We keep getting asked by small assembly and packing machine builders for a low air-driven slide unit: a table that carries their tooling back and forth along a flat body. They need at least 230 mm of stroke with the end stops fitted, and the whole unit has to fit in a space 480 mm long, 80 mm wide and 36 mm high, wherever the table stands. Keep it under 1.3 kg, because many of these ride on another axis. It should push with at least 110 N at 5 bar after friction. Supply can reach 8 bar, and we test at 12.

The usual tooling is 2 kg moving at 0.5 m/s, with its centre up to 20 mm to either side of the table's middle. It must land softly, setters must be able to tune the braking, and each end position must trim inwards by at least 8 mm. The tooling plate has four M4 screws on 54 x 30 mm and may overhang the ends of the table. The unit bolts to a flat plate with M4 screws from above. Air fittings are M5, and customers want the choice of piping from the sides or bringing both pipes to one end. Their position switches are the 2.8 mm wide drop-in type for 4 mm C-slots. The air is filtered but not oiled, and the halls are dusty.

Plan on 3,000 a year. We're a pneumatics shop that machines, moulds and assembles. Two limits: we can mould plastic but not extrude it, and our saw can't hold a piece shorter than half its profile's width.

The designer's answer:

## What the push and the landing ask for

If friction takes a fifth of the thrust, 110 N at 5 bar needs 110 / (0.5 x 0.8) = 275 mm² of piston. I take 315 mm². That gives 157 N at 5 bar and 252 N at 8 bar.

The landing is the hard load case. With 2 kg of tooling, 0.3 kg allowed for the carriage and 8 bar still pushing over 5.3 mm of braking, the energy is ½ x 2.3 x 0.5² + 252 x 0.0053 = 1.6 J. The mean force is about 310 N.

## Getting 230 mm of stroke into 480 x 36 mm

| Choice | Option | Result at the brief's limits |
|---|---|---|
| Drive | Piston rod | Body about 280 mm plus 230 mm of rod is 510 mm: too long |
| | Magnets coupled through a closed tube | 18.7 mm bore, walls, magnet rings, housing and clearance come to about 38 mm: too high |
| | **Piston joined to the table through a slot** | Fits, but the slot must be sealed |
| Bore | Round, 275 mm² | 18.7 mm high, which makes this stack 36.7 mm: too high |
| | **Oval, 25.5 x 14 mm** | 315 mm², stack 32 mm |
| Slot seal | Lipped plastic strip | Seals better, but we can't extrude it |
| | **Flat steel band** | Slit from strip; leaks a little at its edges |
| End stop | Rubber buffer | Simple, but the end position moves with pressure |
| | **Shock absorber and steel bolt** | One brakes, the other fixes the position |

The body is 428 mm long. Between the stop bolts the table travels 264 mm.

## A slot that opens only under the table

The slot is 3.4 mm wide. A seal band, 7 x 0.15 mm, lies flush in a seat beneath it, and air pressure pushes it home. A dust band, 9 x 0.1 mm, covers the slot from above. Both are magnetic stainless steel, so two magnet strips beside the slot hold them when the chamber is vented.

Under the table, acetal wedges part the bands. The seal band dips beneath the yoke's neck and the dust band rises over it. The tightest bends have radii of about 85 and 63 mm, so the stress, E x t / 2R, is about 180 and 160 MPa. Across the slot, 12 bar bends the seal band to at most 6 x 1.2 x 3.4² / (8 x 0.15²) = 460 MPa, so its strip must be ordered with a higher yield. The slot is open only between the two piston seals, where there is no pressure. At the trailing end a wear ring lifts the seal band back ahead of the piston seal, and a scraper lays the dust band down.

In each cover a moulded tongue lies between the bands. Two set screws clamp the stack through a spring-steel plate.

The barrel's roof is a cantilever on each side of the slot. It is weakest where it is about 2.4 mm thick over the bore's round side. At 12 bar the moment there is about 49 N·mm per mm, so 6 x 49 / 2.4² = 51 MPa against a yield of about 170.

## Pushing and guiding are separate jobs

The pistons float on pins and push on the yoke's ends, evenly about the bore's axis. The yoke's arms push the table. Two acetal strips, 46 mm apart, carry the table on the barrel's shoulders. Tooling 20 mm off centre therefore stays between them and lifts neither.

Two guide shoes run in the round sides of the bore with 0.1 mm of play a side, and take side load, yaw and lift. They have 0.4 mm of room below and 0.3 mm above, so that the table screws can't clamp the barrel's roof between strips and shoes. The shoes also carry the magnets for the switches, which sit in the barrel's lower grooves.

## Braking in two stages

Near the end, a lip seal in the piston runs onto a hollow ring in the cover and shuts the main exhaust. The trapped air leaves past a needle that opens two and a half turns.

A bought M8 x 1 absorber, rated 2.9 J, then takes the blow until a stud lands on an M5 stop bolt. Both thread through a bridge clamped across the barrel. The bridge's top is 31.8 mm above the unit's base and the lock nut's corners stay 0.4 mm under the table top, so a flat overhanging plate passes with 0.2 mm over the bridge while the table is level.

Four M4 screws at 1.5 N·m give about 1,875 N each. The jaws pass half of that to the barrel, 3,750 N in all. With friction of 0.2 on two faces the bridge holds 1,500 N, and the cover stands behind it.

## Air from the sides or from one end

Each cover has four M5 ports. Two passages in the barrel link each chamber to an end port in the opposite cover. Six of the eight ports are plugged. The narrowest main airway is 2.35 mm across; at 0.5 m/s the air there runs at 315 x 0.5 / 4.34 = 36 m/s.

## Materials and processes at 3,000 a year

| Pieces | Material | Process and what it asks |
|---|---|---|
| Barrel | 6063-T6, hard anodised | Extruded as a closed hollow, slot milled open; one section throughout |
| Covers, table, bridges, jaws | 6063-T6 | Sawn from their own profiles and milled; covers and bridges are shorter than the saw can hold, so they are faced down |
| Yoke | Stainless 304 | Investment cast, working faces milled; 0.5 mm of stock |
| Pistons | PA6-GF30 | Moulded with cores and draft, seal grooves machined |
| Guide shoes, wear rings, separators, slide bearings | Acetal | Moulded; even walls |
| Scrapers; band clamps | PA6; PBT-GF30 | Moulded |
| Bands | Stainless 430, hard-rolled | Slit and cut to length |
| Band plates | Spring steel 301 | Stamped |
| Cushion rings; needles | 6061-T6; 11SMnPb30 | Turned |
| Striker studs | C10C | Cold headed |
| Piston and cushion seals | NBR | Rubber moulded |
| Lock pads | Polyurethane | Cut from rod |

Bought: absorbers, stop bolts, nuts, screws, port plugs, pins, O-rings, balls, magnets and magnet strip.

## Order of assembly

1. Glue the magnet strips into the barrel; grease bore and bands.
2. Fit seals and wear rings to the pistons. Pin them to the yoke with separators and guide shoes, thread the seal band through, and slide all this into the barrel.
3. Lay on the dust band. Fit studs, bearings and scrapers to the table and screw it to the yoke.
4. Fill the covers with balls, needles, stop pins, cushion rings, O-rings and port plugs, and screw them on.
5. Run the table end to end, draw the bands taut in the cover windows and clamp them.
6. Put pads, absorbers, stop bolts and lock nuts into the bridges, set these on the barrel and hook in the jaws. Set the absorbers, tighten the clamp screws, then set and lock the stop bolts. Test for leaks.

## Check against the brief

| Target | Verdict |
|---|---|
| Stroke 230 mm | Met: 264 mm; 244 mm with both ends trimmed in by 10 mm |
| 480 x 80 x 36 mm | Met: 428 x 70 x 32 mm |
| 1.3 kg | Met: 1.17 kg calculated |
| 110 N at 5 bar | 157 x 0.8 = about 125 N; friction to be tested |
| 8 bar supply, 12 bar test | Barrel 51 of 170 MPa at 12 bar; seal band 460 MPa, its yield still to be specified; leakage to be tested |
| 2 kg at 0.5 m/s, 20 mm off centre | 1.6 J of 2.9 J; guide wear to be tested |
| Soft, tunable landing | To be tested; tuning is open with the ends trimmed in |
| Trim 8 mm | Met: 10 mm, with 8.5 mm of bolt thread left in the bridge |
| Tooling plate, overhang | Four M4 on 54 x 30 mm: met. Overhang: not yet. The bridge is only 0.2 mm below the table top, and tipping in the shoes' 0.3 mm of room takes 0.3 x 42 / 63 = 0.2 mm at a trimmed end. The table must be made higher, for which the brief leaves 4 mm; then clearance under an overhanging load that tips the table is to be tested |
| Mounting | Met: four 4.5 mm holes, counterbored from above |
| M5 air, sides or one end | Met |
| Switches | Grooves fit; switching to be tested |
| Dust, unoiled air | To be tested |

Weak spots that stay open:

- The absorber sits 20.5 mm off centre. With the tooling 20 mm to the other side, where its inertia adds about 50 N, the blow twists the carriage by 310 x 0.0205 + 50 x 0.02 = 7.4 N·m. At a lever of about 38 mm that is roughly 200 N on the guide shoes' ends. The peak is higher: get it from the absorber's maker and work out the pressure on the shoes. This needs an endurance test.
- The air cushion works over about 11 mm with the stops as set. Trimming in by 8 mm leaves about 3 mm, and the absorber does nearly all the braking. To tune that too, it must be a type with adjustable damping.
- Only air pressure holds the table at its stop. Ask the buyer whether it may drift when the air fails; if not, it needs a lock.
- The gap between table and bridge can pinch fingers, so the host machine must guard it; its builders have yet to agree.
- Changing the seal band means taking off a cover.

design.py (build123d, millimetres) builds the pieces and their assembly, and ends with product, the parts list, where each made piece names the folder of its shop programs. Its other words: bodies: what moves as one, the first standing still; joins: how the copies of a body hold; joints: a tree, each at 0 in the pose drawn; after: joints that move first; holds_by: the pair that keeps a setting, or hand, or load; stops: copies that meet at the end of a range; followers: pushed along until they touch; order: each copy with the way it comes from, and how far; show: about six seconds of the product at work; stands: false if it is held, hung or bolted down; mounted: what a wall, door or bench holds; comes_out: pulls right out; bends: pressed aside as the other moves; in_place: wound, tied or threaded where it sits; carries: the load of its use; yearly: how many are made in a year; spec: the ratings, loads, sizes and flows of such a product. Part 1 of 2:

FILE: design.py
"""Low-profile rodless air cylinder, 20 mm bore, with air cushions and two stroke adjusting units."""
from collections import namedtuple
from math import radians, tan

from build123d import *


STROKE = 280  # without the stroke adjusting units
LENGTH = STROKE + 148
TABLE_Y = -99
SIDES = (-1, 1)
EDGE_R = 0.4  # corners of the extrusions

# Head cover
COVER_L, COVER_W, COVER_H, COVER_SHOULDER, BOSS_W, BOSS_R = 15.5, 53, 27.5, 20.8, 14, 1.2
SCREWS = [(-18.25, 15.5), (18.25, 15.5), (4.5, 4.5)]
HEAD_SEAT_D, HEAD_SEAT = 8, 4.2  # counterbore for ISO 4762 M4
MOUNT_X, MOUNT_Y, MOUNT_SEAT_Z = 11.5, 4.5, 22
END_PORT_X, END_PORT_Z, SIDE_PORT_Y, SIDE_PORT_Z = 17.5, 6.5, 10, 10
PLUG_SUNK = 0.8
PLUG_L, PORT_THREAD, PORT_DEPTH, CROSSING_DEPTH = 3.5, 5.5, 6.7, 11.5
WINDOW_W, WINDOW_H, WINDOW_R, WINDOW_Z = 12, 8, 1.7, 21.7
WINDOW_DEPTH, TUNNEL_W, TUNNEL_H, TUNNEL_R = 3.5, 11.8, 3.6, 1.25
CLAMP_SUNK, CLAMP_GAP, RECESS_W, RECESS_H, RECESS_DEPTH = 0.7, 0.25, 5, 4, 0.3
CLAMP_T, TONGUE_W, NOSE_L, NOSE_DROP = 1.2, 9.3, 1.5, 0.4
BAND_PLATE_W, BAND_PLATE_L, BAND_PLATE_T, BAND_PLATE_R = 10.5, 13, 0.61, 1
SET_SCREW_YS, SET_SCREW_L = (6, 11), 2.5
SPIGOT_L, SPIGOT_PLAY, GASKET_CORD, GASKET_GROOVE_W, GASKET_DEPTH = 4, 0.2, 1.5, 2, 1.15
AIRWAY_D, PASSAGE_Z, O_RING_SEAT, RISER_D, BALL_D, BALL_Z, BYPASS_Z = 3, 5.5, 0.75, 2.35, 2.5, 2, 13.1
CUSHION_D, CUSHION_L, CUSHION_SEAT_D, CUSHION_SEAT, BOND_GAP = 5, 22, 4.5, 6, 0.02
NEEDLE_X, NEEDLE_Y, NEEDLE_Z, NEEDLE_D, NEEDLE_SLOT, NEEDLE_MOUTH_D = -10.5, 11, 23.1, 3.7, (0.8, 0.6), 4.2
# Necks of the needle, from its top: for the stop pin, for the O-ring, and the thread's relief
NEEDLE_WAIST, NEEDLE_GROOVE, NEEDLE_RELIEF, NEEDLE_ROOT_D = (1, 3.4), (4, 5.5), (5.9, 6.8), 2
NEEDLE_THREAD_END, NEEDLE_CONE, NEEDLE_L, NEEDLE_TIP_D, NEEDLE_SEAT_D = 9.3, 9.6, 12.6, 0.8, 1.5
NEEDLE_LEAD_Z, NEEDLE_TAP_Z, NEEDLE_SEAT_Z, NEEDLE_LIFT = 20.5, 16.9, 12.3, 1
STOP_PIN_D, STOP_PIN_L, STOP_PIN_X, STOP_PIN_DEPTH = 1, 6, NEEDLE_X - 1.6, 6.7
STOP_PIN_Z = NEEDLE_Z - NEEDLE_WAIST[1] + NEEDLE_LIFT + STOP_PIN_D / 2

# Barrel
BARREL_L, BARREL_W = LENGTH - 2 * COVER_L, 52
SHOULDER_X, SHOULDER_Z, CREST_X, ROOF_ANGLE = 21, 20, 5.3, 15
UPPER_GROOVE_Z, UPPER_GROOVE_H, UPPER_GROOVE_DEPTH = 14.5, 4.5, 4
LOWER_GROOVE_Z, LOWER_GROOVE_H, SWITCH_X, SWITCH_D = 4.9, 3.2, 23.4, 4.2  # 4 mm C-slot, for drop-in switches 2.8 wide
BORE_W, BORE_H, BORE_Z = 25.5, 14, 14.5  # oval of 315 mm2
BORE_TOP = BORE_Z + BORE_H / 2
SLOT_W, LEAD_IN, SEAT_PLAY = 3.4, 0.5, 0.05  # the seal band lies flush in a seat under the slot
GUIDE_PLAY = 0.1  # a side, of wear rings and guide shoes; the bore is drawn to +0.15 / 0
STRIP_X, STRIP_W, STRIP_H, STRIP_GROOVE_W, STRIP_GROOVE_H = 3.8, 1.5, 1, 1.8, 1.15  # the magnet strips hold both bands

# Bands. Both are straight when free; the separators flex a wave into each, which clears the yoke and travels with it
DUST_W, DUST_T, DUST_Z = 9, 0.1, 24
SEAL_W, SEAL_T = 7, 0.15
SEAL_Z = BORE_TOP + SEAL_T
# Waves: height, then the distances from the table's middle to the turning point and the foot
DUST_WAVE, SEAL_WAVE = (4.2, 27, 40), (-4, 26, 42)
BAND_L = LENGTH - 2 * (CLAMP_SUNK + CLAMP_T + 0.2)  # trimmed in the windows, where pliers reach their tails

# Slide table
TABLE_L, TABLE_W, TABLE_H, TABLE_GAP, TABLE_CORNER = 80, 51, 32, 0.4, 1
TABLE_GROOVE_X, GROOVE_W, GROOVE_DEPTH = 7.5, 6.2, 0.5
LOAD_X, LOAD_Y, YOKE_X, YOKE_Y, TABLE_SEAT = 15, 27, 16, 14, 3.2
STOP_X, STOP_Z, STUD_D, STUD_PROUD = 20.5, 27, 5, 0.5
STUD_HEAD, STUD_SHANK_D, STUD_SHANK_L, KNURL = 2, 3, 4, 0.1
CHANNEL_W, CHANNEL_L, CHANNEL_Z, POCKET_R, POCKET_PLAY, YOKE_PLAY, LEAD_L, LEAD_Z = 11, 69, 28.8, 3.5, 0.5, 0.05, 5, 25.8
INLAY_W, INLAY_R, BEARING_X, BEARING_L, BEARING_T = 3.2, 1.5, 23, 70, 2
INLAY_PLAY, RIB_R, CRUSH, GATE_ROOM = 0.1, 0.4, 0.1, 0.8
SCRAPER_Y, SCRAPER_L, SCRAPER_H, SCRAPER_LIP, SCRAPER_RIDE = 37.4, 13, 2.5, 0.5, 0.1
SCRAPER_Z = DUST_Z + SCRAPER_RIDE + DUST_T + SCRAPER_LIP  # the lip rides on the wave's foot, which springs up against it

# Yoke and pistons
YOKE_TOP, PLATE_Z, SPINE_TOP, SPINE_W, SPINE_R, CAST_STOCK, CAST_R = 27.8, 24.6, 26.6, 9, 1, 0.5, 0.6
ARM_L, ARM_W, ARM_R = 41, 12, 4
NECK_W, NECK_Y, ARCH_W, ARCH_GAP, ARCH_TOP, ARCH_Z, KEEL_Z, FLOOR_Z = 2.6, 18, 12.4, 7.8, 20.8, 19.1, 8.2, 10
NOTCH_Z, NOTCH_R, FORK_Y, FORK_W, FORK_GAP, FORK_H, KEEL_BACK, PAD_Y, PAD_Z = 16.3, 1.5, 20, 13, 5, 6, 2, 22, 11.7
KEY_Y, KEY_Z, KEY_D, SEPARATOR_T, SEPARATOR_Y = 17.1, 22.7, 2.5, 2, 32
PISTON_FACE, PISTON_L, PISTON_PLAY, DRAFT = 54, 25, 0.35, 0.5
YOKE_END = PISTON_FACE - PISTON_L
TANG_W, TANG_H, TANG_L, PIN_Y, PIN_Z, PIN_D, PIN_L, PIN_FLOAT = 4.5, 6, 7, 25.5, 13.6, 2.5, 20, 0.25
HOLLOW_D, CORE_X, CORE_W, CORE_H, CORE_L, RAMP_DROP = 6.4, 6.6, 4, 7, 20.8, 2.4
HOLLOW_L = CUSHION_L + 1  # the cushion ring's mouth stays open with the piston on the cover
SHOE_L, SHOE_RELIEF, SHOE_TOP_RELIEF, SHOE_R, MAGNET_L, MAGNET_H, MAGNET_T, MAGNET_X = 57, 0.3, 0.2, 5, 12, 6, 4, 8.4
SHOE_CORES = [(15.4, 0, 14.8, 6.6), (PIN_Y, 2.7, 2.6, 1.7)]  # middle, from the table's middle and the bore's axis; length, height
# Grooves of the piston: distance from its face, width, depth under the bore or diameter
SEAL_AT, SEAL_GROOVE_W, SEAL_DEPTH = 4.5, 3.5, 2
RING_AT, RING_GROOVE_W, RING_DEPTH, RING_GAP = 10, 6, 1.1, 1.5
LIP_AT, LIP_GROOVE_W, LIP_GROOVE_D = 1.2, 2.4, 8.6

# Stroke adjusting unit
BRIDGE_L, BRIDGE_W, BRIDGE_H, BRIDGE_GROOVE_X = 19.5, 70, 31.8, 12
CLAMP_X, CLAMP_PITCH = 29.5, 9
JAW_Z, JAW_X = 11.7, BARREL_W / 2 + 0.2
HOOK_X, HEEL_W, JAW_RELIEF = 23.5, 1.5, 0.3
BOLT_D, BOLT_L, BOLT_SUNK, NUT_AF, NUT_H = 5, 25, 1, 8, 4.7  # the nut's corners stay under the table's top
ABSORBER_D, ABSORBER_L, ABSORBER_STROKE = 8, 40.8, 6
LOCK_D, LOCK_L, LOCK_SEAT_D = 4, 3.3, 4.4  # pads between the barrel's roof and the absorber's thread
TRAVEL = LENGTH - 2 * (COVER_L + BOLT_SUNK + BOLT_L + STUD_PROUD) - TABLE_L  # between the stop bolts as set

# Holes: mouths, direction, drill, depth, tap, thread depth, countersink, point angle
Holes = namedtuple("Holes", "at along d depth tap thread sink point", defaults=(0, 0, 0, 118))
UP, DOWN, BACK, FRONT, RIGHT, LEFT = (0, 0, 1), (0, 0, -1), (0, 1, 0), (0, -1, 0), (1, 0, 0), (-1, 0, 0)
SPIGOT_Y = COVER_L + SPIGOT_L
CLAMP_YS = [BRIDGE_L / 2 + s * CLAMP_PITCH / 2 for s in SIDES]
NEEDLE_MOUTH_Z = NEEDLE_Z + 1.2
LOCK_WAY = Vector(UP).rotate(Axis.Y, -ROOF_ANGLE)  # square to the roof
LOCK_REACH = Vector(SHOULDER_X - STOP_X, 0, STOP_Z - SHOULDER_Z).dot(LOCK_WAY)  # from the roof to the absorber's axis
LOCK_FEET = [Vector(-STOP_X, y, STOP_Z) - LOCK_WAY * LOCK_REACH for y in CLAMP_YS]

BARREL_HOLES = {"cover screws": Holes([(x, -BARREL_L / 2, z) for x, z in SCREWS], BACK, 3.3, 13, 4, 10.5)}
COVER_HOLES = {
    "screw holes": Holes([(x, 0, z) for x, z in SCREWS], BACK, 4.5, COVER_L + 0.2),
    "screw seats": Holes([(x, 0, z) for x, z in SCREWS], BACK, HEAD_SEAT_D, HEAD_SEAT, point=180),
    # Ports M5 x 0.8 to ISO 261. The through end port feeds the far chamber by the barrel's passage, the other three the near one.
    "own end port": Holes([(-END_PORT_X, 0, END_PORT_Z)], BACK, 4.2, CROSSING_DEPTH, 5, PORT_THREAD, 6),
    "through end port": Holes([(END_PORT_X, 0, END_PORT_Z)], BACK, 4.2, PORT_DEPTH, 5, PORT_THREAD, 6),
    "left port": Holes([(-COVER_W / 2, SIDE_PORT_Y, SIDE_PORT_Z)], RIGHT, 4.2, CROSSING_DEPTH, 5, PORT_THREAD, 6),
    "right port": Holes([(COVER_W / 2, SIDE_PORT_Y, SIDE_PORT_Z)], LEFT, 4.2, PORT_DEPTH, 5, PORT_THREAD, 6),
    "mounting seats": Holes([(s * MOUNT_X, MOUNT_Y, COVER_H) for s in SIDES], DOWN, 7.5, COVER_H - MOUNT_SEAT_Z, point=180),
    "mounting holes": Holes([(s * MOUNT_X, MOUNT_Y, MOUNT_SEAT_Z) for s in SIDES], DOWN, 4.5, MOUNT_SEAT_Z + 0.2),
    "set screws": Holes([(0, y, COVER_H) for y in SET_SCREW_YS], DOWN, 2.05, 4.8, 2.5, 4, 3.3),
    "passages": Holes([(s * END_PORT_X, COVER_L, PASSAGE_Z) for s in SIDES], FRONT, AIRWAY_D, 9),
    "O-ring seats": Holes([(s * END_PORT_X, COVER_L, PASSAGE_Z) for s in SIDES], FRONT, 5.6, O_RING_SEAT, point=180),
    "left gallery": Holes([(-COVER_W / 2, SIDE_PORT_Y, SIDE_PORT_Z)], RIGHT, AIRWAY_D, COVER_W / 2 + 0.5),
    "right gallery": Holes([(COVER_W / 2, SIDE_PORT_Y, SIDE_PORT_Z)], LEFT, AIRWAY_D, COVER_W / 2 + 0.5),
    "riser": Holes([(0, SIDE_PORT_Y, 0)], UP, RISER_D, BORE_Z),  # shut by a ball
    "ring seat": Holes([(0, SPIGOT_Y, BORE_Z)], FRONT, CUSHION_SEAT_D, CUSHION_SEAT + 0.3, point=180),
    "ring seat pilot": Holes([(0, SPIGOT_Y, BORE_Z)], FRONT, CUSHION_SEAT_D - 0.2, CUSHION_SEAT + 1),
    "ring airway": Holes([(0, SPIGOT_Y, BORE_Z)], FRONT, AIRWAY_D, 11),
    "bypass": Holes([(NEEDLE_X + 0.7, SPIGOT_Y, BYPASS_Z)], FRONT, 1.5, SPIGOT_Y - NEEDLE_Y),
    "needle bore": Holes([(NEEDLE_X, NEEDLE_Y, NEEDLE_MOUTH_Z)], DOWN, NEEDLE_D + 0.1, NEEDLE_MOUTH_Z - NEEDLE_TAP_Z, point=180),
    "needle mouth": Holes([(NEEDLE_X, NEEDLE_Y, NEEDLE_MOUTH_Z)], DOWN, NEEDLE_MOUTH_D, NEEDLE_MOUTH_Z - NEEDLE_LEAD_Z),  # leads the O-ring in
    "needle thread": Holes([(NEEDLE_X, NEEDLE_Y, NEEDLE_TAP_Z)], DOWN, 2.5, NEEDLE_TAP_Z - NEEDLE_SEAT_Z, 3, 3.8),
    "needle seat": Holes([(NEEDLE_X, NEEDLE_Y, NEEDLE_SEAT_Z)], DOWN, NEEDLE_SEAT_D, 2),
    "stop pin hole": Holes([(STOP_PIN_X, COVER_L, STOP_PIN_Z)], FRONT, STOP_PIN_D, STOP_PIN_DEPTH),
}
TABLE_HOLES = {
    "load holes": Holes([(s * LOAD_X, t * LOAD_Y, TABLE_H) for s in SIDES for t in SIDES], DOWN, 3.3, 7.5, 4, 6, 4.8),  # M4 to ISO 261
    "screw holes": Holes([(s * YOKE_X, t * YOKE_Y, TABLE_H) for s in SIDES for t in SIDES], DOWN, 3.4, 5),
    "screw seats": Holes([(s * YOKE_X, t * YOKE_Y, TABLE_H) for s in SIDES for t in SIDES], DOWN, 6.5, TABLE_SEAT, point=180),
}
for s, side, end in ((-1, "left", "front"), (1, "right", "rear")):
    TABLE_HOLES[f"{side} bracket seat"] = Holes([(s * TABLE_W / 2, 0, STOP_Z)], (-s, 0, 0), 8, 2, point=180)
    TABLE_HOLES[f"{side} bracket thread"] = Holes([(s * (TABLE_W / 2 - 2), 0, STOP_Z)], (-s, 0, 0), 3.3, 8.5, 4, 6.5)
    studs = [(t * STOP_X, s * TABLE_L / 2, STOP_Z) for t in SIDES]
    TABLE_HOLES[f"{end} stud seats"] = Holes(studs, (0, -s, 0), STUD_D + 0.3, STUD_HEAD - STUD_PROUD, point=180)
    TABLE_HOLES[f"{end} stud holes"] = Holes(studs, (0, -s, 0), STUD_SHANK_D, 6, point=180)
    TABLE_HOLES[f"{end} stud pilots"] = Holes(studs, (0, -s, 0), STUD_SHANK_D - 0.2, 6.7)
YOKE_HOLES = {
    "table screws": Holes([(s * YOKE_X, t * YOKE_Y, YOKE_TOP) for s in SIDES for t in SIDES], DOWN, 2.5, 5.5, 3, 4.5),
    "pin holes": Holes([(FORK_W / 2, s * PIN_Y, PIN_Z) for s in SIDES], LEFT, PIN_D, FORK_W + 0.5),
}
PISTON_HOLES = {"pin hole": Holes([(TANG_W / 2, PIN_Z - BORE_Z, PIN_Y - PISTON_FACE)], LEFT, PIN_D + 2 * PIN_FLOAT, TANG_W + 0.5)}
BRIDGE_HOLES = {
    "screw holes": Holes([(s * CLAMP_X, y, BRIDGE_H) for s in SIDES for y in CLAMP_YS], DOWN, 4.5, 12),
    "screw seats": Holes([(s * CLAMP_X, y, BRIDGE_H) for s in SIDES for y in CLAMP_YS], DOWN, HEAD_SEAT_D, HEAD_SEAT, point=180),
    "absorber thread": Holes([(-STOP_X, 0, STOP_Z)], BACK, 7, BRIDGE_L + 4, ABSORBER_D, BRIDGE_L + 2, 8.4),  # M8 x 1
    "stop bolt thread": Holes([(STOP_X, 0, STOP_Z)], BACK, 4.2, BRIDGE_L + 4, BOLT_D, BRIDGE_L + 2, 6.5),
    "pad seats": Holes([tuple(foot) for foot in LOCK_FEET], tuple(LOCK_WAY), LOCK_SEAT_D, 4),
}
JAW_HOLES = {"clamp screws": Holes([(CLAMP_X, s * CLAMP_PITCH / 2, SHOULDER_Z - JAW_RELIEF) for s in SIDES], DOWN, 3.3, 11, 4, 9.5)}


def drilled(table):
    """What the drills, taps and countersinks of a hole table take away."""
    solids = []
    for h in table.values():
        r, major = h.d / 2, (h.tap or h.d) / 2
        wall = [(h.sink / 2, 0), (major, h.sink / 2 - major)] if h.sink else [(major, 0)]
        depth = max(h.depth, h.thread + 0.1)
        wall += [(major, h.thread), (r, h.thread)] if h.tap else []
        with BuildPart() as hole:
            with BuildSketch(Plane.XZ):
                Polygon((0, 0), *wall, (r, depth), (0, depth + r / tan(radians(h.point / 2))), align=None)
            revolve(axis=Axis.Z)
        solids += [Plane(at, z_dir=h.along) * hole.part for at in h.at]
    return solids


def across(y):
    """The plane of a cross-section; it faces the front."""
    return Plane.XZ.offset(-y)


def oval(inset=0.0):
    """The bore's outline, smaller all round by the inset."""
    with BuildSketch() as outline:
        SlotOverall(BORE_W - 2 * inset, BORE_H - 2 * inset)
    return outline.face()


def roof(x, shoulder=SHOULDER_Z):
    """The point of the sloping roof at x."""
    return x, shoulder + (SHOULDER_X - x) * tan(radians(ROOF_ANGLE))


def both_sides(half):
    return half + [(-x, z) for x, z in reversed(half)]


def top_groove(x, top):
    a, b = GROOVE_W / 2, GROOVE_W / 2 - GROOVE_DEPTH
    return [(x + a, top), (x + b, top - GROOVE_DEPTH), (x - b, top - GROOVE_DEPTH), (x - a, top)]


def barrel_section():
    with BuildSketch() as section:
        Polygon(*both_sides([(BARREL_W / 2, 0), (BARREL_W / 2, SHOULDER_Z), roof(SHOULDER_X), roof(CREST_X)]), align=None)
        for s in SIDES:
            with Locations((s * BARREL_W / 2, UPPER_GROOVE_Z - UPPER_GROOVE_H / 2)):
                Rectangle(2 * UPPER_GROOVE_DEPTH, UPPER_GROOVE_H, mode=Mode.SUBTRACT)
            with Locations((s * BARREL_W / 2, LOWER_GROOVE_Z)):
                Rectangle(BARREL_W - 2 * SWITCH_X, LOWER_GROOVE_H, mode=Mode.SUBTRACT)
            with Locations((s * SWITCH_X, LOWER_GROOVE_Z)):
                Circle(SWITCH_D / 2, mode=Mode.SUBTRACT)
        fillet([v for v in section.vertices() if abs(v.X) > SHOULDER_X + 0.5], EDGE_R)
        add(Pos(0, BORE_Z) * oval(), mode=Mode.SUBTRACT)
        seat_x = STRIP_X + STRIP_GROOVE_W / 2
        slot = [(SEAL_W / 2 + SEAT_PLAY, BORE_TOP), (SEAL_W / 2 + SEAT_PLAY, SEAL_Z), (SLOT_W / 2, SEAL_Z), (SLOT_W / 2, DUST_Z),
                (seat_x, DUST_Z), (seat_x, DUST_Z + 1)]
        Polygon(*both_sides(slot), align=None, mode=Mode.SUBTRACT)
        with Locations([(s * STRIP_X, DUST_Z - STRIP_GROOVE_H / 2) for s in SIDES]):
            Rectangle(STRIP_GROOVE_W, STRIP_GROOVE_H, mode=Mode.SUBTRACT)
        with Locations([(s * END_PORT_X, PASSAGE_Z) for s in SIDES]):
            Circle(AIRWAY_D / 2 + 0.1, mode=Mode.SUBTRACT)
    return section.face()


def make_barrel():
    with BuildPart() as barrel:
        extrude(across(0) * barrel_section(), BARREL_L / 2, both=True)
        mouth = extrude(facing((0, -BARREL_L / 2, BORE_Z), BACK) * oval(-LEAD_IN), 1.5, taper=30, mode=Mode.PRIVATE)
        with PolarLocations(0, 2):
            add([mouth, *drilled(BARREL_HOLES)], mode=Mode.SUBTRACT)
    return barrel.part


def cover_section():
    with BuildSketch() as section:
        half = [(COVER_W / 2, 0), (COVER_W / 2, COVER_SHOULDER), roof(SHOULDER_X, COVER_SHOULDER), roof(BOSS_W / 2, COVER_SHOULDER), (BOSS_W / 2, COVER_H)]
        Polygon(*both_sides(half), align=None)
        fillet(section.vertices().group_by(Axis.Y)[-2], BOSS_R)
        fillet([v for v in section.vertices() if abs(v.X) > SHOULDER_X + 1 or v.Y > COVER_H - 0.1], EDGE_R)
    return section.face()


def make_head_cover():
    with BuildPart() as cover:
        extrude(across(0) * cover_section(), COVER_L, dir=BACK)
        extrude(across(COVER_L) * Pos(0, BORE_Z) * oval(SPIGOT_PLAY), SPIGOT_L, dir=BACK)
        chamfer(cover.faces().sort_by(Axis.Y)[-1].edges(), 0.2)
        groove = across(COVER_L + SPIGOT_L / 2) * Pos(0, BORE_Z) * (oval() - oval(GASKET_DEPTH))
        extrude(groove, GASKET_GROOVE_W / 2, both=True, mode=Mode.SUBTRACT)
        with BuildSketch(across(0)), Locations((0, WINDOW_Z)):
            RectangleRounded(WINDOW_W, WINDOW_H, WINDOW_R)
        extrude(amount=-WINDOW_DEPTH, mode=Mode.SUBTRACT)
        with BuildSketch(across(0)), Locations((0, BORE_TOP + TUNNEL_H / 2)):
            RectangleRounded(TUNNEL_W, TUNNEL_H, TUNNEL_R)
        extrude(amount=-COVER_L, mode=Mode.SUBTRACT)
        with BuildSketch(across(0)), Locations(SCREWS[2]):  # the low screw's seat is open below
            Rectangle(HEAD_SEAT_D, HEAD_SEAT_D, align=(Align.CENTER, Align.MAX))
        extrude(amount=-HEAD_SEAT, mode=Mode.SUBTRACT)
        add(drilled(COVER_HOLES), mode=Mode.SUBTRACT)
    return cover.part


def turned(outline):
    """A round piece from its (radius, z) outline."""
    with BuildPart() as piece:
        with BuildSketch(Plane.XZ):
            Polygon(*outline, align=None)
        revolve(axis=Axis.Z)
    return piece.part


CUSHION_SHANK_R = CUSHION_SEAT_D / 2 - BOND_GAP
CUSHION_OUTLINE = [(CUSHION_SHANK_R - 0.2, 0), (CUSHION_SHANK_R, -0.4), (CUSHION_SHANK_R, -CUSHION_SEAT), (CUSHION_D / 2, -CUSHION_SEAT),
                   (CUSHION_D / 2, 2 - CUSHION_L - CUSHION_SEAT), (2, -CUSHION_L - CUSHION_SEAT)]


def make_cushion_ring():
    return turned([*CUSHION_OUTLINE, (AIRWAY_D / 2, -CUSHION_L - CUSHION_SEAT), (AIRWAY_D / 2, 0)])


def make_cushion_needle():
    """The air presses its O-ring against the upper collar; the lower is small, so that the ring slips over it."""
    head, root, step = NEEDLE_D / 2, NEEDLE_ROOT_D / 2, NEEDLE_GROOVE[0]
    with BuildPart() as needle:
        add(turned([(0, 0), (head, 0), (head, -step), (1.5, -step), (1.5, 0.5 - NEEDLE_THREAD_END), (root, -NEEDLE_THREAD_END),
                    (root, -NEEDLE_CONE), (NEEDLE_TIP_D / 2, -NEEDLE_L), (0, -NEEDLE_L)]))
        for top, bottom in (NEEDLE_WAIST, NEEDLE_GROOVE, NEEDLE_RELIEF):
            add(turned([(root, -top), (NEEDLE_D, -top), (NEEDLE_D, -bottom), (root, -bottom)]), mode=Mode.SUBTRACT)
        Box(NEEDLE_D, NEEDLE_SLOT[0], 2 * NEEDLE_SLOT[1], mode=Mode.SUBTRACT)
    return needle.part


def oval_ring(section):
    """A ring round the bore; the section's x counts outward from the bore's wall."""
    straight = (BORE_W - BORE_H) / 2
    with BuildPart() as ring:
        start = Plane.YZ.offset(-straight) * Pos(BORE_H / 2, 0) * section
        extrude(start, 2 * straight, dir=RIGHT)
        revolve(start, Axis((-straight, 0, 0), UP), 180)
        add(ring.part, rotation=(0, 0, 180))
    return ring.part


def make_bore_gasket():
    return oval_ring(Pos(-GASKET_DEPTH / 2, 0) * Circle(GASKET_CORD / 2))


def make_piston_seal():
    """A U-cup, drawn free: its lips press on bore and groove."""
    root = -SEAL_DEPTH
    return oval_ring(Polygon((root, 0), (-0.15, 0), (0.25, 2.6), (0.25, 3), (-0.55, 3), (-0.75, 1.5), (root + 0.7, 1.5), (root + 0.65, 3), (root - 0.15, 3), align=None))


def make_cushion_seal():
    """Its lip closes on the cushion ring under the trapped air, and lifts for the supply."""
    rim, lip = LIP_GROOVE_D / 2 + 0.2, CUSHION_D / 2 - 0.2
    return turned([(lip + 0.4, 0), (LIP_GROOVE_D / 2, 0), (rim, 2.2), (rim - 0.8, 2.2), (rim - 0.85, 1.1), (lip + 0.85, 1.1), (lip + 0.8, 2.2), (lip, 2.2), (lip, 1.9)])


def wave_line(z, wave):
    """Half a wave in side view, of the band's face that rests at z."""
    height, turn, foot = wave
    middle = (turn, z + height * (foot - turn) / foot)
    with BuildLine(mode=Mode.PRIVATE) as line:
        TangentArc((0, z + height), middle, tangent=(1, 0))
        TangentArc((foot, z), middle, tangent=(-1, 0))
    return line.edges()


def band_line(z, wave):
    """That face from end to end, with its wave under the table."""
    foot = wave[-1]
    with BuildLine() as line:
        add(wave_line(z, wave))
        mirror(about=Plane.YZ)
        for s in SIDES:
            Line((s * foot, z), (s * BAND_L / 2 - TABLE_Y, z))
    return Pos(0, TABLE_Y) * (Plane.YZ * line.wire())


def make_seal_band():
    """The air presses it onto its seat; in a vented chamber the magnet strips hold it there, with over ten times its weight."""
    with BuildPart() as band:
        with BuildSketch(across(-BAND_L / 2)), Locations((0, SEAL_Z - SEAL_T / 2)):
            Rectangle(SEAL_W, SEAL_T)
        sweep(path=band_line(SEAL_Z, SEAL_WAVE))
    return band.part


def make_dust_band():
    with BuildPart() as band:
        with BuildSketch(across(-BAND_L / 2)), Locations((0, DUST_Z + DUST_T / 2)):
            Rectangle(DUST_W, DUST_T)
        sweep(path=band_line(DUST_Z, DUST_WAVE))
    return band.part


def make_band_clamp():
    """Its head shuts the window. Its tongue lies between the bands, so the set screws clamp both against the tunnel's floor."""
    back, nose = CLAMP_SUNK + CLAMP_T, COVER_L - NOSE_L
    with BuildPart() as clamp:
        with BuildSketch(across(back)), Locations((0, WINDOW_Z)):
            RectangleRounded(WINDOW_W - 2 * CLAMP_GAP, WINDOW_H - 2 * CLAMP_GAP, WINDOW_R - CLAMP_GAP)
        extrude(amount=CLAMP_T, taper=2)
        with BuildSketch(across(CLAMP_SUNK)), Locations((0, WINDOW_Z)):
            RectangleRounded(RECESS_W, RECESS_H, 0.3)
        extrude(amount=-RECESS_DEPTH, mode=Mode.SUBTRACT)
        with BuildSketch(Plane.YZ):  # the tongue, with a tapered nose
            Polygon((back, SEAL_Z), (nose, SEAL_Z), (COVER_L, SEAL_Z + NOSE_DROP), (COVER_L, DUST_Z - NOSE_DROP), (nose, DUST_Z), (back, DUST_Z), align=None)
        extrude(amount=TONGUE_W / 2, both=True)
        with BuildSketch(Plane.YZ):  # draft on the head's back
            Polygon((back, SEAL_Z), (back - 0.1, WINDOW_Z - WINDOW_H / 2), (back, WINDOW_Z - WINDOW_H / 2), align=None)
        extrude(amount=WINDOW_W, both=True, mode=Mode.SUBTRACT)
    return clamp.part


def make_band_plate():
    """Keeps the set screws' tips off the dust band, and spreads their force over the clamp's tongue."""
    with BuildPart() as plate:
        with BuildSketch():
            RectangleRounded(BAND_PLATE_W, BAND_PLATE_L, BAND_PLATE_R)
        extrude(amount=BAND_PLATE_T)
    return plate.part


def table_section():
    shoulder = SHOULDER_Z + TABLE_GAP
    with BuildSketch() as section:
        half = [roof(CREST_X, shoulder), roof(SHOULDER_X, shoulder), (TABLE_W / 2, shoulder), (TABLE_W / 2, TABLE_H)]
        Polygon(*both_sides(half + top_groove(TABLE_GROOVE_X, TABLE_H)), align=None)
        fillet([v for v in section.vertices() if abs(v.X) > SHOULDER_X + 1], EDGE_R)
    return section.face()


# Pockets under the table: places, width, length, corner radius, height of the ceiling
TABLE_POCKETS = {
    "band channel": ([(0, 0)], CHANNEL_W, CHANNEL_L, POCKET_R, CHANNEL_Z),
    "yoke seats": ([(0, s * (NECK_Y + YOKE_PLAY - (ARM_W + POCKET_PLAY) / 2)) for s in SIDES],
                   2 * (YOKE_X + POCKET_PLAY) + ARM_W, ARM_W + POCKET_PLAY, POCKET_R, YOKE_TOP),  # their outer walls take the thrust
    "band leads": ([(0, s * (SCRAPER_Y - LEAD_L / 2)) for s in SIDES], CHANNEL_W, LEAD_L, INLAY_R, LEAD_Z),
    "bearing pockets": ([(s * BEARING_X, 0) for s in SIDES], INLAY_W, BEARING_L, INLAY_R, SHOULDER_Z + BEARING_T),
    "scraper pockets": ([(0, s * SCRAPER_Y) for s in SIDES], SCRAPER_L, INLAY_W, INLAY_R, SCRAPER_Z + SCRAPER_H),
}


def make_slide_table():
    with BuildPart() as table:
        extrude(across(0) * table_section(), TABLE_L / 2, both=True)
        with BuildSketch():
            RectangleRounded(TABLE_W, TABLE_L, TABLE_CORNER)
        extrude(amount=TABLE_H, mode=Mode.INTERSECT)
        for places, width, length, radius, ceiling in TABLE_POCKETS.values():
            with BuildSketch(), Locations(places):
                RectangleRounded(width, length, radius)
            extrude(amount=ceiling, mode=Mode.SUBTRACT)
        add(drilled(TABLE_HOLES), mode=Mode.SUBTRACT)
    return table.part


def make_striker_stud():
    with BuildPart() as stud:
        Cylinder(STUD_D / 2, STUD_HEAD, align=(Align.CENTER, Align.CENTER, Align.MIN))
        Cylinder((STUD_SHANK_D + KNURL) / 2, STUD_SHANK_L, align=(Align.CENTER, Align.CENTER, Align.MAX))  # over the knurl
        rims = stud.edges().filter_by(GeomType.CIRCLE).sort_by(Axis.Z)
        chamfer([rims[0], rims[-1]], 0.2)
    return stud.part


def inlay(pocket_length, ribs):
    """The outline of a moulding that is easy in its pocket, and grips it by crush ribs.
    Those at its corners wedge in the pocket's round ends, which leave room for the gate's stub."""
    length = pocket_length - 2 * GATE_ROOM
    with BuildSketch() as outline:
        RectangleRounded(length, INLAY_W - 2 * INLAY_PLAY, RIB_R)
        with GridLocations((length - 2 * RIB_R) / (ribs - 1), 0, ribs, 1):
            SlotOverall(INLAY_W + 2 * CRUSH, 2 * RIB_R, rotation=90)
    return outline.face()


def make_slide_bearing():
    with BuildPart() as bearing:
        extrude(Rot(Z=90) * inlay(BEARING_L, 5), BEARING_T)
    return bearing.part


def make_scraper():
    with BuildPart() as scraper:
        extrude(inlay(SCRAPER_L, 2), SCRAPER_H)
        with BuildSketch(Plane.YZ):
            Trapezoid(1.8, SCRAPER_LIP, 45, rotation=180, align=(Align.CENTER, Align.MIN))
        extrude(amount=DUST_W / 2, both=True)
    return scraper.part


def yoke_blank():
    """As cast: arms for the table, a neck through the slot, an arch over the seal band, and at each end a fork under it."""
    end = YOKE_END + CAST_STOCK
    with BuildPart() as yoke:
        with BuildSketch(across(0)) as section:
            Polygon(*both_sides([(ARCH_W / 2, KEEL_Z), (ARCH_W / 2, ARCH_TOP), (NECK_W / 2, ARCH_TOP), (NECK_W / 2, PLATE_Z),
                                 (SPINE_W / 2, PLATE_Z), (SPINE_W / 2, SPINE_TOP)]), align=None)
            fillet([v for v in section.vertices() if abs(v.X) != SPINE_W / 2], CAST_R)
        extrude(amount=end, both=True)
        with Locations([(0, s * (PAD_Y + end) / 2, (PAD_Z + ARCH_Z) / 2) for s in SIDES]):  # pads for the guide shoes
            Box(FORK_W + 2 * CAST_STOCK, end - PAD_Y, ARCH_Z - PAD_Z)
        with BuildSketch(Plane.YZ) as side:  # the ends meet the pistons evenly about the bore's axis
            Polygon(*both_sides([(YOKE_END - KEEL_BACK, KEEL_Z), (YOKE_END, BORE_Z - FORK_H / 2), *[(end, BORE_Z + s * FORK_H / 2) for s in SIDES],
                                 (NECK_Y, NOTCH_Z), (NECK_Y, YOKE_TOP)]), align=None)
            fillet([v for v in side.vertices() if abs(v.Y - NOTCH_Z) < 0.01], NOTCH_R)
        extrude(amount=FORK_W, both=True, mode=Mode.INTERSECT)
        with BuildSketch(Plane.XY.offset(PLATE_Z)), GridLocations(0, 2 * (NECK_Y + CAST_STOCK) - ARM_W, 1, 2):
            RectangleRounded(ARM_L, ARM_W, ARM_R)
        extrude(amount=YOKE_TOP + CAST_STOCK - PLATE_Z)
        with BuildSketch(across(0)), Locations((0, SPINE_TOP)):  # room for the dust band
            RectangleRounded(SPINE_W + 2 * SPINE_R, TABLE_H, SPINE_R, align=(Align.CENTER, Align.MIN))
        extrude(amount=end, both=True, mode=Mode.SUBTRACT)
        with BuildSketch(Plane.YZ), Locations([(s * KEY_Y, KEY_Z) for s in SIDES]):  # keyholes for the separators
            Circle(KEY_D / 2)
        extrude(amount=NECK_W, both=True, mode=Mode.SUBTRACT)
        add([arch_room(), *fork_gaps(CAST_STOCK, FLOOR_Z)], mode=Mode.SUBTRACT)
    return yoke.part


def arch_room():
    with BuildPart() as room:
        with BuildSketch(across(0)):
            RectangleRounded(ARCH_GAP, 2 * ARCH_Z, CAST_R)
        extrude(amount=FORK_Y, both=True)
    return room.part


def fork_gaps(stock, floor):
    with BuildPart() as gaps, Locations((0, 0, floor)), PolarLocations(FORK_Y, 2, 90):
        Box(2 * TANG_L, FORK_GAP - 2 * stock, PLATE_Z - floor, align=(Align.MIN, Align.CENTER, Align.MIN))
    return gaps.solids()


def make_yoke():
    with BuildPart() as yoke:
        add(yoke_blank())
        with BuildSketch():  # the arms' tops and the forks' ends and pads are milled
            Rectangle(TABLE_W, 2 * FORK_Y)
            Rectangle(FORK_W, 2 * YOKE_END)
        extrude(amount=YOKE_TOP, mode=Mode.INTERSECT)
        with Locations((0, 0, PLATE_Z)), PolarLocations(NECK_Y, 2, 90):  # and the arms' thrust faces
            Box(TABLE_L, TABLE_W, TABLE_H, align=(Align.MIN, Align.CENTER, Align.MIN), mode=Mode.SUBTRACT)
        add([*fork_gaps(0, FLOOR_Z + 0.2), *drilled(YOKE_HOLES)], mode=Mode.SUBTRACT)
    return yoke.part


def make_guide_shoe():
    """Sits on the yoke's pads and the pins' ends, and runs in the round side of the bore. It takes side load, yaw and lift;
    below it is relieved, so that the slide bearings carry the load, and above, so that the table screws can't clamp it
    against the bore's roof. It holds a sensing magnet."""
    back = Plane((FORK_W / 2, 0, BORE_Z), BACK, RIGHT)
    with BuildPart() as shoe:
        with BuildSketch(back):
            Rectangle(SHOE_L, 2 * BORE_H)
        extrude(amount=BORE_H / 2, taper=5)
        with BuildSketch(across(0)) as section:
            add(Pos(0, BORE_Z + SHOE_RELIEF) * oval(GUIDE_PLAY))
            add(Pos(0, BORE_Z - SHOE_TOP_RELIEF) * oval(GUIDE_PLAY), mode=Mode.INTERSECT)
            fillet(section.vertices().sort_by(Axis.X)[-1], SHOE_R)
        extrude(amount=SHOE_L, both=True, mode=Mode.INTERSECT)
        with BuildSketch(back):
            Rectangle(MAGNET_L + 2 * INLAY_PLAY, MAGNET_H + 2 * INLAY_PLAY)
            with GridLocations(MAGNET_L / 2, MAGNET_H + 2 * (RIB_R - CRUSH), 2, 2):  # crush ribs
                Circle(RIB_R, mode=Mode.SUBTRACT)
            with GridLocations(MAGNET_L + 2 * (RIB_R - CRUSH), 0, 2, 1):
                Circle(RIB_R, mode=Mode.SUBTRACT)
            with Locations([(s * PIN_Y, PIN_Z - BORE_Z) for s in SIDES]):
                SlotCenterToCenter(PIN_FLOAT, PIN_D)
            for y, z, length, height in SHOE_CORES:
                with Locations((y, z), (-y, z)):
                    RectangleRounded(length, height, 0.8)
        extrude(amount=MAGNET_X + (MAGNET_T - FORK_W) / 2, taper=DRAFT, mode=Mode.SUBTRACT)
    return shoe.part


def make_band_separator():
    """A wedge in the slot, clear of its walls: its ramps are the two bands' waves."""
    ramps = [wave_line(DUST_Z, DUST_WAVE), wave_line(SEAL_Z, SEAL_WAVE)]
    with BuildPart() as wedge:
        with BuildSketch(Plane.YZ):
            with BuildLine():
                for upper, lower in zip(*ramps):
                    add([upper, lower])
                    Line(upper @ 0, lower @ 0)
            make_face()
            with Locations((NECK_Y, KEY_Z)):
                Rectangle(SEPARATOR_Y - NECK_Y, BORE_H, align=(Align.MIN, Align.CENTER), mode=Mode.INTERSECT)
            with Locations((KEY_Y, KEY_Z)):  # a knob whose corners crush in the yoke's keyhole
                RegularPolygon(KEY_D / 2 + CRUSH, 8)
        extrude(amount=SEPARATOR_T / 2, both=True)
    return wedge.part


def piston_blank():
    """The piston as moulded, face up. The yoke's fork bears on the solid back between tang and cores."""
    face, back = Plane.XY.rotated((180, 0, 0)), Plane.XY.offset(-PISTON_L)
    with BuildPart() as piston:
        extrude(face * oval(PISTON_PLAY), PISTON_L, taper=DRAFT)
        with BuildSketch(face.offset(PISTON_L)), Locations((0, BORE_Z - PIN_Z)):
            RectangleRounded(TANG_W, TANG_H, 0.6)
        extrude(amount=TANG_L, taper=DRAFT)
        with BuildSketch(face):
            Circle(HOLLOW_D / 2)
        extrude(amount=HOLLOW_L, taper=DRAFT, mode=Mode.SUBTRACT)
        with BuildSketch(back), GridLocations(2 * CORE_X, 0, 2, 1):  # cores for even walls
            RectangleRounded(CORE_W, CORE_H, 1.5)
        extrude(amount=CORE_L, taper=DRAFT, mode=Mode.SUBTRACT)
        for depth in (HOLLOW_L, PISTON_L - CORE_L):
            fillet(piston.edges().filter_by_position(Axis.Z, -depth - 0.01, -depth + 0.01), 0.6)
        with BuildSketch(Plane.YZ):  # room for the seal band as it dips
            Polygon((BORE_H / 2, 1.5 - RING_AT - RING_GROOVE_W), (BORE_H / 2 - RAMP_DROP, -PISTON_L), (BORE_H / 2, -PISTON_L), align=None)
        extrude(amount=ARCH_GAP / 2, both=True, mode=Mode.SUBTRACT)
    return piston.part


def make_piston():
    with BuildPart() as piston:
        add(piston_blank())
        for at, width, depth in ((SEAL_AT, SEAL_GROOVE_W, SEAL_DEPTH), (RING_AT, RING_GROOVE_W, RING_DEPTH)):
            extrude(Pos(Z=-at) * (oval() - oval(depth)), width, dir=DOWN, mode=Mode.SUBTRACT)
        with Locations((0, 0, -LIP_AT - LIP_GROOVE_W / 2)):
            Cylinder(LIP_GROOVE_D / 2, LIP_GROOVE_W, mode=Mode.SUBTRACT)
        add(drilled(PISTON_HOLES), mode=Mode.SUBTRACT)
    return piston.part


def make_wear_ring():
    """Split below, it springs into its groove. Its top lifts the seal band back to its seat ahead of the piston seal."""
    with BuildPart() as ring:
        with BuildSketch():
            add(oval(GUIDE_PLAY) - oval(RING_DEPTH))
            Rectangle(RING_GAP, BORE_H, align=(Align.CENTER, Align.MAX), mode=Mode.SUBTRACT)
        extrude(amount=RING_GROOVE_W / 2 - 0.1, both=True)
    return ring.part


def bridge_section():
    with BuildSketch() as section:
        half = [roof(CREST_X, SHOULDER_Z + 0.2), (SHOULDER_X + 0.75, SHOULDER_Z), (BRIDGE_W / 2, SHOULDER_Z), (BRIDGE_W / 2, BRIDGE_H)]
        Polygon(*both_sides(half + top_groove(BRIDGE_GROOVE_X, BRIDGE_H)), align=None)
        fillet([v for v in section.vertices() if abs(v.X) > CLAMP_X], EDGE_R)
    return section.face()


def make_bridge():
    with BuildPart() as bridge:
        extrude(across(0) * bridge_section(), BRIDGE_L, dir=BACK)
        add(drilled(BRIDGE_HOLES), mode=Mode.SUBTRACT)
    return bridge.part


def jaw_section():
    """The heel bears on the bridge, so the screws pull the hook up against the barrel's groove."""
    rim, relief = BRIDGE_W / 2, SHOULDER_Z - JAW_RELIEF
    with BuildSketch() as section:
        Polygon((HOOK_X, JAW_Z), (rim, JAW_Z), (rim, SHOULDER_Z), (rim - HEEL_W, SHOULDER_Z), (rim - HEEL_W - JAW_RELIEF, relief),
                (JAW_X, relief), (JAW_X, UPPER_GROOVE_Z), (HOOK_X, UPPER_GROOVE_Z), align=None)
        fillet([v for v in section.vertices() if not CLAMP_X < v.X < rim - 1], EDGE_R)
    return section.face()


def make_clamp_jaw():
    with BuildPart() as jaw:
        extrude(across(0) * jaw_section(), BRIDGE_L / 2, both=True)
        add(drilled(JAW_HOLES), mode=Mode.SUBTRACT)
    return jaw.part


def make_lock_pad():
    """Drawn free. The clamp screws on the absorber's side squeeze it by a fifth into the absorber's thread, and so lock its setting."""
    with BuildPart() as pad:
        Cylinder(LOCK_D / 2, LOCK_L)
    return pad.part


def socketed(outline, key, depth):
    """A bought screw with a hexagon socket in its top."""
    with BuildPart() as screw:
        add(turned(outline))
        with BuildSketch(Plane.XY.offset(outline[-1][1])):
            RegularPolygon(key / 2, 6, major_radius=False)
        extrude(amount=-depth, mode=Mode.SUBTRACT)
    return screw.part


def make_cap_screw(d, length, head, key):
    r, c = d / 2, d / 10
    return socketed([(0, -length), (r - c, -length), (r, c - length), (r, 0), (head / 2, 0), (head / 2, d - c), (head / 2 - c, d), (0, d)], key, 0.55 * d)


def make_set_screw(d, length):
    r, c = d / 2, d / 10
    return socketed([(0, -length), (r - c, -length), (r, c - length), (r, -c), (r - c, 0), (0, 0)], r, 0.4 * length)


def make_lock_nut():
    bore, flat = BOLT_D / 2, NUT_AF / 2
    with BuildPart() as nut:
        with BuildSketch():
            RegularPolygon(flat, 6, major_radius=False)
        extrude(amount=NUT_H)
        add(turned([(bore, 0), (flat, 0), (flat + 1, 0.6), (flat + 1, NUT_H - 0.6), (flat, NUT_H), (bore, NUT_H)]), mode=Mode.INTERSECT)
    return nut.part


def make_spring_pin(d, length):
    return turned([(0.3 * d, -length / 2), (d / 2, -length / 2), (d / 2, length / 2), (0.3 * d, length / 2)])


def make_absorber_body():
    """M8 x 1, with a slotted tail round its oil plug and a plain nose."""
    nose = COVER_L + BRIDGE_L
    crests = [point for z in range(4, 15) for point in ((3.45, z), (4, z + 0.4), (4, z + 0.6))]
    with BuildPart() as body:
        add(turned([(0, 0.8), (1.6, 0.8), (1.6, 0), (3.3, 0), (3.3, 3.8), *crests, (4, nose), (3.3, nose + 0.4), (3.3, ABSORBER_L),
                    (1.45, ABSORBER_L), (1.45, ABSORBER_L - 13), (0, ABSORBER_L - 13)]))
        Box(1, 8, 1.6, mode=Mode.SUBTRACT)
        add(Rot(180, 0, 0) * socketed([(0, -1), (1.4, -1), (1.4, 0), (0, 0)], 1.5, 0.8))
    return body.part


def make_absorber_rod():
    return turned([(0, -6), (1.4, -6), (1.4, ABSORBER_STROKE - 0.2), (1.2, ABSORBER_STROKE), (0, ABSORBER_STROKE)])


def facing(at, way):
    """Puts a piece's z axis along the way."""
    return Plane(at, x_dir=BACK if way[0] else RIGHT, z_dir=way).location

TURNS = [Rot(0, 0, 0), Rot(0, 0, 180)]
COVERS = [turn * Pos(0, -LENGTH / 2, 0) for turn in TURNS]
BRIDGES = [cover * Pos(0, COVER_L, 0) for cover in COVERS]
NEEDLES = [cover * Pos(NEEDLE_X, NEEDLE_Y, NEEDLE_Z) for cover in COVERS]
ABSORBERS = [cover * facing((-STOP_X, 0, STOP_Z), BACK) for cover in COVERS]
BOLTS = [bridge * facing((STOP_X, BOLT_SUNK, STOP_Z), FRONT) for bridge in BRIDGES]
LOCKS = [bridge * facing(foot, tuple(LOCK_WAY)) * Pos(Z=(LOCK_REACH - ABSORBER_D / 2) / 2) for bridge in BRIDGES for foot in LOCK_FEET]
TABLE = Pos(0, TABLE_Y, 0)
TABLE_ENDS = [TABLE * turn for turn in TURNS]
PISTONS = [end * facing((0, -PISTON_FACE, BORE_Z), FRONT) for end in TABLE_ENDS]
PORT_Y = LENGTH / 2 - SIDE_PORT_Y  # the two side ports on the right are open

if __name__ == "__main__":
    cover, clamp, bridge, jaw = make_head_cover(), make_band_clamp(), make_bridge(), make_clamp_jaw()
    ring, needle, gasket, plate = make_cushion_ring(), make_cushion_needle(), make_bore_gasket(), make_band_plate()
    piston, piston_seal, cushion_seal, wear_ring = make_piston(), make_piston_seal(), make_cushion_seal(), make_wear_ring()
    stud, bearing, scraper, separator = make_striker_stud(), make_slide_bearing(), make_scraper(), make_band_separator()
    cover_screw, clamp_screw, table_screw = make_cap_screw(4, 20, 7, 3), make_cap_screw(4, 14, 7, 3), make_cap_screw(3, 4, 5.5, 2.5)
    set_screw, plug, bolt, nut = make_set_screw(2.5, SET_SCREW_L), make_set_screw(5, PLUG_L), make_set_screw(BOLT_D, BOLT_L), make_lock_nut()
    absorber, rod, ball, strip = make_absorber_body(), make_absorber_rod(), Sphere(BALL_D / 2), Box(STRIP_W, BARREL_L - 1, STRIP_H)
    passage_ring, needle_ring, magnet = Torus(2.25, 0.5), Torus(1.45, 0.55), Box(MAGNET_T, MAGNET_L, MAGNET_H)
    pin, stop_pin, shoe, pad = make_spring_pin(PIN_D, PIN_L), make_spring_pin(STOP_PIN_D, STOP_PIN_L), make_guide_shoe(), make_lock_pad()
    assembly = Compound(children=[
        Location() * make_barrel(),  # Barrel-1
        *[Pos(s * STRIP_X, 0, DUST_Z - STRIP_GROOVE_H + STRIP_H / 2) * strip for s in SIDES],  # Magnet strip
        Location() * make_seal_band(),  # Seal band-1
        Location() * make_dust_band(),  # Dust band-1
        *[at * cover for at in COVERS],  # Head cover
        *[at * facing((x, HEAD_SEAT, z), FRONT) * cover_screw for at in COVERS for x, z in SCREWS],  # Cover screw
        *[at * facing((0, COVER_L + SPIGOT_L / 2, BORE_Z), BACK) * gasket for at in COVERS],  # Bore gasket
        *[at * facing((s * END_PORT_X, COVER_L - O_RING_SEAT / 2, PASSAGE_Z), BACK) * passage_ring for at in COVERS for s in SIDES],  # Passage O-ring
        *[at * facing((s * END_PORT_X, PLUG_SUNK, END_PORT_Z), FRONT) * plug for at in COVERS for s in SIDES],  # Port plug
        *[facing((PLUG_SUNK - COVER_W / 2, s * PORT_Y, SIDE_PORT_Z), LEFT) * plug for s in SIDES],  # Port plug
        *[at * Pos(0, SIDE_PORT_Y, BALL_Z) * ball for at in COVERS],  # Sealing ball
        *[at * facing((0, SPIGOT_Y - CUSHION_SEAT, BORE_Z), FRONT) * ring for at in COVERS],  # Cushion ring
        *[at * needle for at in NEEDLES],  # Cushion needle
        *[at * Pos(Z=-sum(NEEDLE_GROOVE) / 2) * needle_ring for at in NEEDLES],  # Needle O-ring
        *[at * facing((STOP_PIN_X, COVER_L - STOP_PIN_DEPTH + STOP_PIN_L / 2, STOP_PIN_Z), BACK) * stop_pin for at in COVERS],  # Needle stop pin
        *[at * clamp for at in COVERS],  # Band clamp
        *[at * Pos(0, sum(SET_SCREW_YS) / 2, DUST_Z + DUST_T) * plate for at in COVERS],  # Band plate
        *[at * Pos(0, y, DUST_Z + DUST_T + BAND_PLATE_T + SET_SCREW_L) * set_screw for at in COVERS for y in SET_SCREW_YS],  # Set screw
        TABLE * make_slide_table(),  # Slide table-1
        *[TABLE * Pos(s * YOKE_X, t * YOKE_Y, TABLE_H - TABLE_SEAT) * table_screw for s in SIDES for t in SIDES],  # Table screw
        *[at * facing((s * STOP_X, STUD_HEAD - STUD_PROUD - TABLE_L / 2, STOP_Z), FRONT) * stud for at in TABLE_ENDS for s in SIDES],  # Striker stud
        *[at * Pos(BEARING_X, 0, SHOULDER_Z) * bearing for at in TABLE_ENDS],  # Slide bearing
        *[at * Pos(0, -SCRAPER_Y, SCRAPER_Z) * scraper for at in TABLE_ENDS],  # Scraper
        TABLE * make_yoke(),  # Yoke-1
        *[at * separator for at in reversed(TABLE_ENDS)],  # Band separator
        *[at * piston for at in PISTONS],  # Piston
        *[at * facing((0, -PIN_Y, PIN_Z), RIGHT) * pin for at in TABLE_ENDS],  # Spring pin
        *[at * Pos(Z=-SEAL_AT - SEAL_GROOVE_W) * piston_seal for at in PISTONS],  # Piston seal
        *[at * Pos(Z=-LIP_AT - LIP_GROOVE_W) * cushion_seal for at in PISTONS],  # Cushion seal
        *[at * Pos(Z=-RING_AT - RING_GROOVE_W / 2) * wear_ring for at in PISTONS],  # Wear ring
        *[at * shoe for at in TABLE_ENDS],  # Guide shoe
        *[at * Pos(MAGNET_X, 0, BORE_Z) * magnet for at in TABLE_ENDS],  # Sensing magnet
        *[at * bridge for at in BRIDGES],  # Bridge
        *[at * Pos(0, BRIDGE_L / 2, 0) * turn * jaw for at in BRIDGES for turn in TURNS],  # Clamp jaw
        *[at * Pos(s * CLAMP_X, y, BRIDGE_H - HEAD_SEAT) * clamp_screw for at in BRIDGES for s in SIDES for y in CLAMP_YS],  # Clamp screw
        *[at * pad for at in LOCKS],  # Lock pad
        *[at * bolt for at in BOLTS],  # Stop bolt
        *[at * facing((STOP_X, BRIDGE_L, STOP_Z), BACK) * nut for at in BRIDGES],  # Lock nut
        *[at * absorber for at in ABSORBERS],  # Shock absorber
        *[at * Pos(Z=ABSORBER_L) * rod for at in ABSORBERS],  # Absorber rod
    ])


def copies(name, *numbers):
    return [f"{name}-{n}" for n in numbers]


def put(names, way, travel=30):
    return {"put": names, "from": way, "travel": travel}


def made(name, material, finish, **more):
    return {name: {"folder": name.lower().replace(" ", "_"), "material": material, "finish": finish, **more}}


ENDS = [(1, -1, "front"), (2, 1, "rear")]  # copy number, sign of y, name
ALUMINIUM, ACETAL, NBR = "aluminium 6063-T6", "acetal (POM)", "rubber NBR"
ABSORBER = "hydraulic shock absorber M8x1, stroke 6, 2.9 J, with return spring"
FRONT_STOP, REAR_STOP = -TRAVEL / 2 - TABLE_Y, TRAVEL / 2 - TABLE_Y
NEEDLE_OPEN = 360 * NEEDLE_LIFT / 0.5

product = {
    "name": "Mechanically jointed rodless cylinder",
    "yearly": 3000,
    "pieces": {
        **made("Barrel", ALUMINIUM, "aluminium"),
        **made("Head cover", ALUMINIUM, "aluminium",
               threads=[{"male": False, "d": 3, "pitch": 0.5, "from": [NEEDLE_X, NEEDLE_Y, NEEDLE_TAP_Z], "to": [NEEDLE_X, NEEDLE_Y, BYPASS_Z]}]),
        **made("Seal band", "stainless steel 430", "stainless steel", flexible=True),  # hard-rolled strip
        **made("Dust band", "stainless steel 430", "stainless steel", flexible=True),  # hard-rolled strip
        **made("Band clamp", "PBT-GF30", "#7c7c7a plastic"),
        **made("Band plate", "stainless spring steel 301", "stainless steel"),
        **made("Cushion ring", "aluminium 6061-T6", "aluminium"),
        **made("Cushion needle", "free-cutting steel 11SMnPb30", "nickel",
               threads=[{"male": True, "d": 3, "pitch": 0.5, "from": [0, 0, -NEEDLE_RELIEF[1]], "to": [0, 0, -NEEDLE_THREAD_END]}]),
        **made("Slide table", ALUMINIUM, "nickel"),
        **made("Striker stud", "cold-heading steel C10C", "nickel"),
        **made("Slide bearing", ACETAL, "black plastic"),
        **made("Scraper", "PA6", "black plastic"),
        **made("Yoke", "stainless steel 304", "stainless steel"),
        **made("Band separator", ACETAL, "white plastic"),
        **made("Piston", "PA6-GF30", "dark grey plastic"),
        **made("Piston seal", NBR, "black rubber"),
        **made("Cushion seal", NBR, "black rubber"),
        **made("Wear ring", ACETAL, "white plastic", flexible=True),
        **made("Guide shoe", ACETAL, "white plastic"),
        **made("Bridge", ALUMINIUM, "aluminium"),
        **made("Clamp jaw", ALUMINIUM, "aluminium"),
        **made("Lock pad", "rubber PU", "black rubber"),  # 95 Shore A
        "Magnet strip": {"bought": f"flexible magnet strip {STRIP_W} x {STRIP_H}", "material": "rubber", "finish": "black rubber", "grams": 2.2},
        "Cover screw": {"bought": "ISO4762 M4x20", "finish": "nickel"},  # 1.5 N m, in thread locker
        "Clamp screw": {"bought": "ISO4762 M4x14", "finish": "nickel"},  # 1.5 N m, in thread locker
        "Table screw": {"bought": "ISO4762 M3x4", "finish": "nickel"},  # 0.8 N m, in thread locker
        "Set screw": {"bought": f"ISO4026 M2.5x{SET_SCREW_L}", "finish": "nickel"},  # 0.05 N m, in thread locker
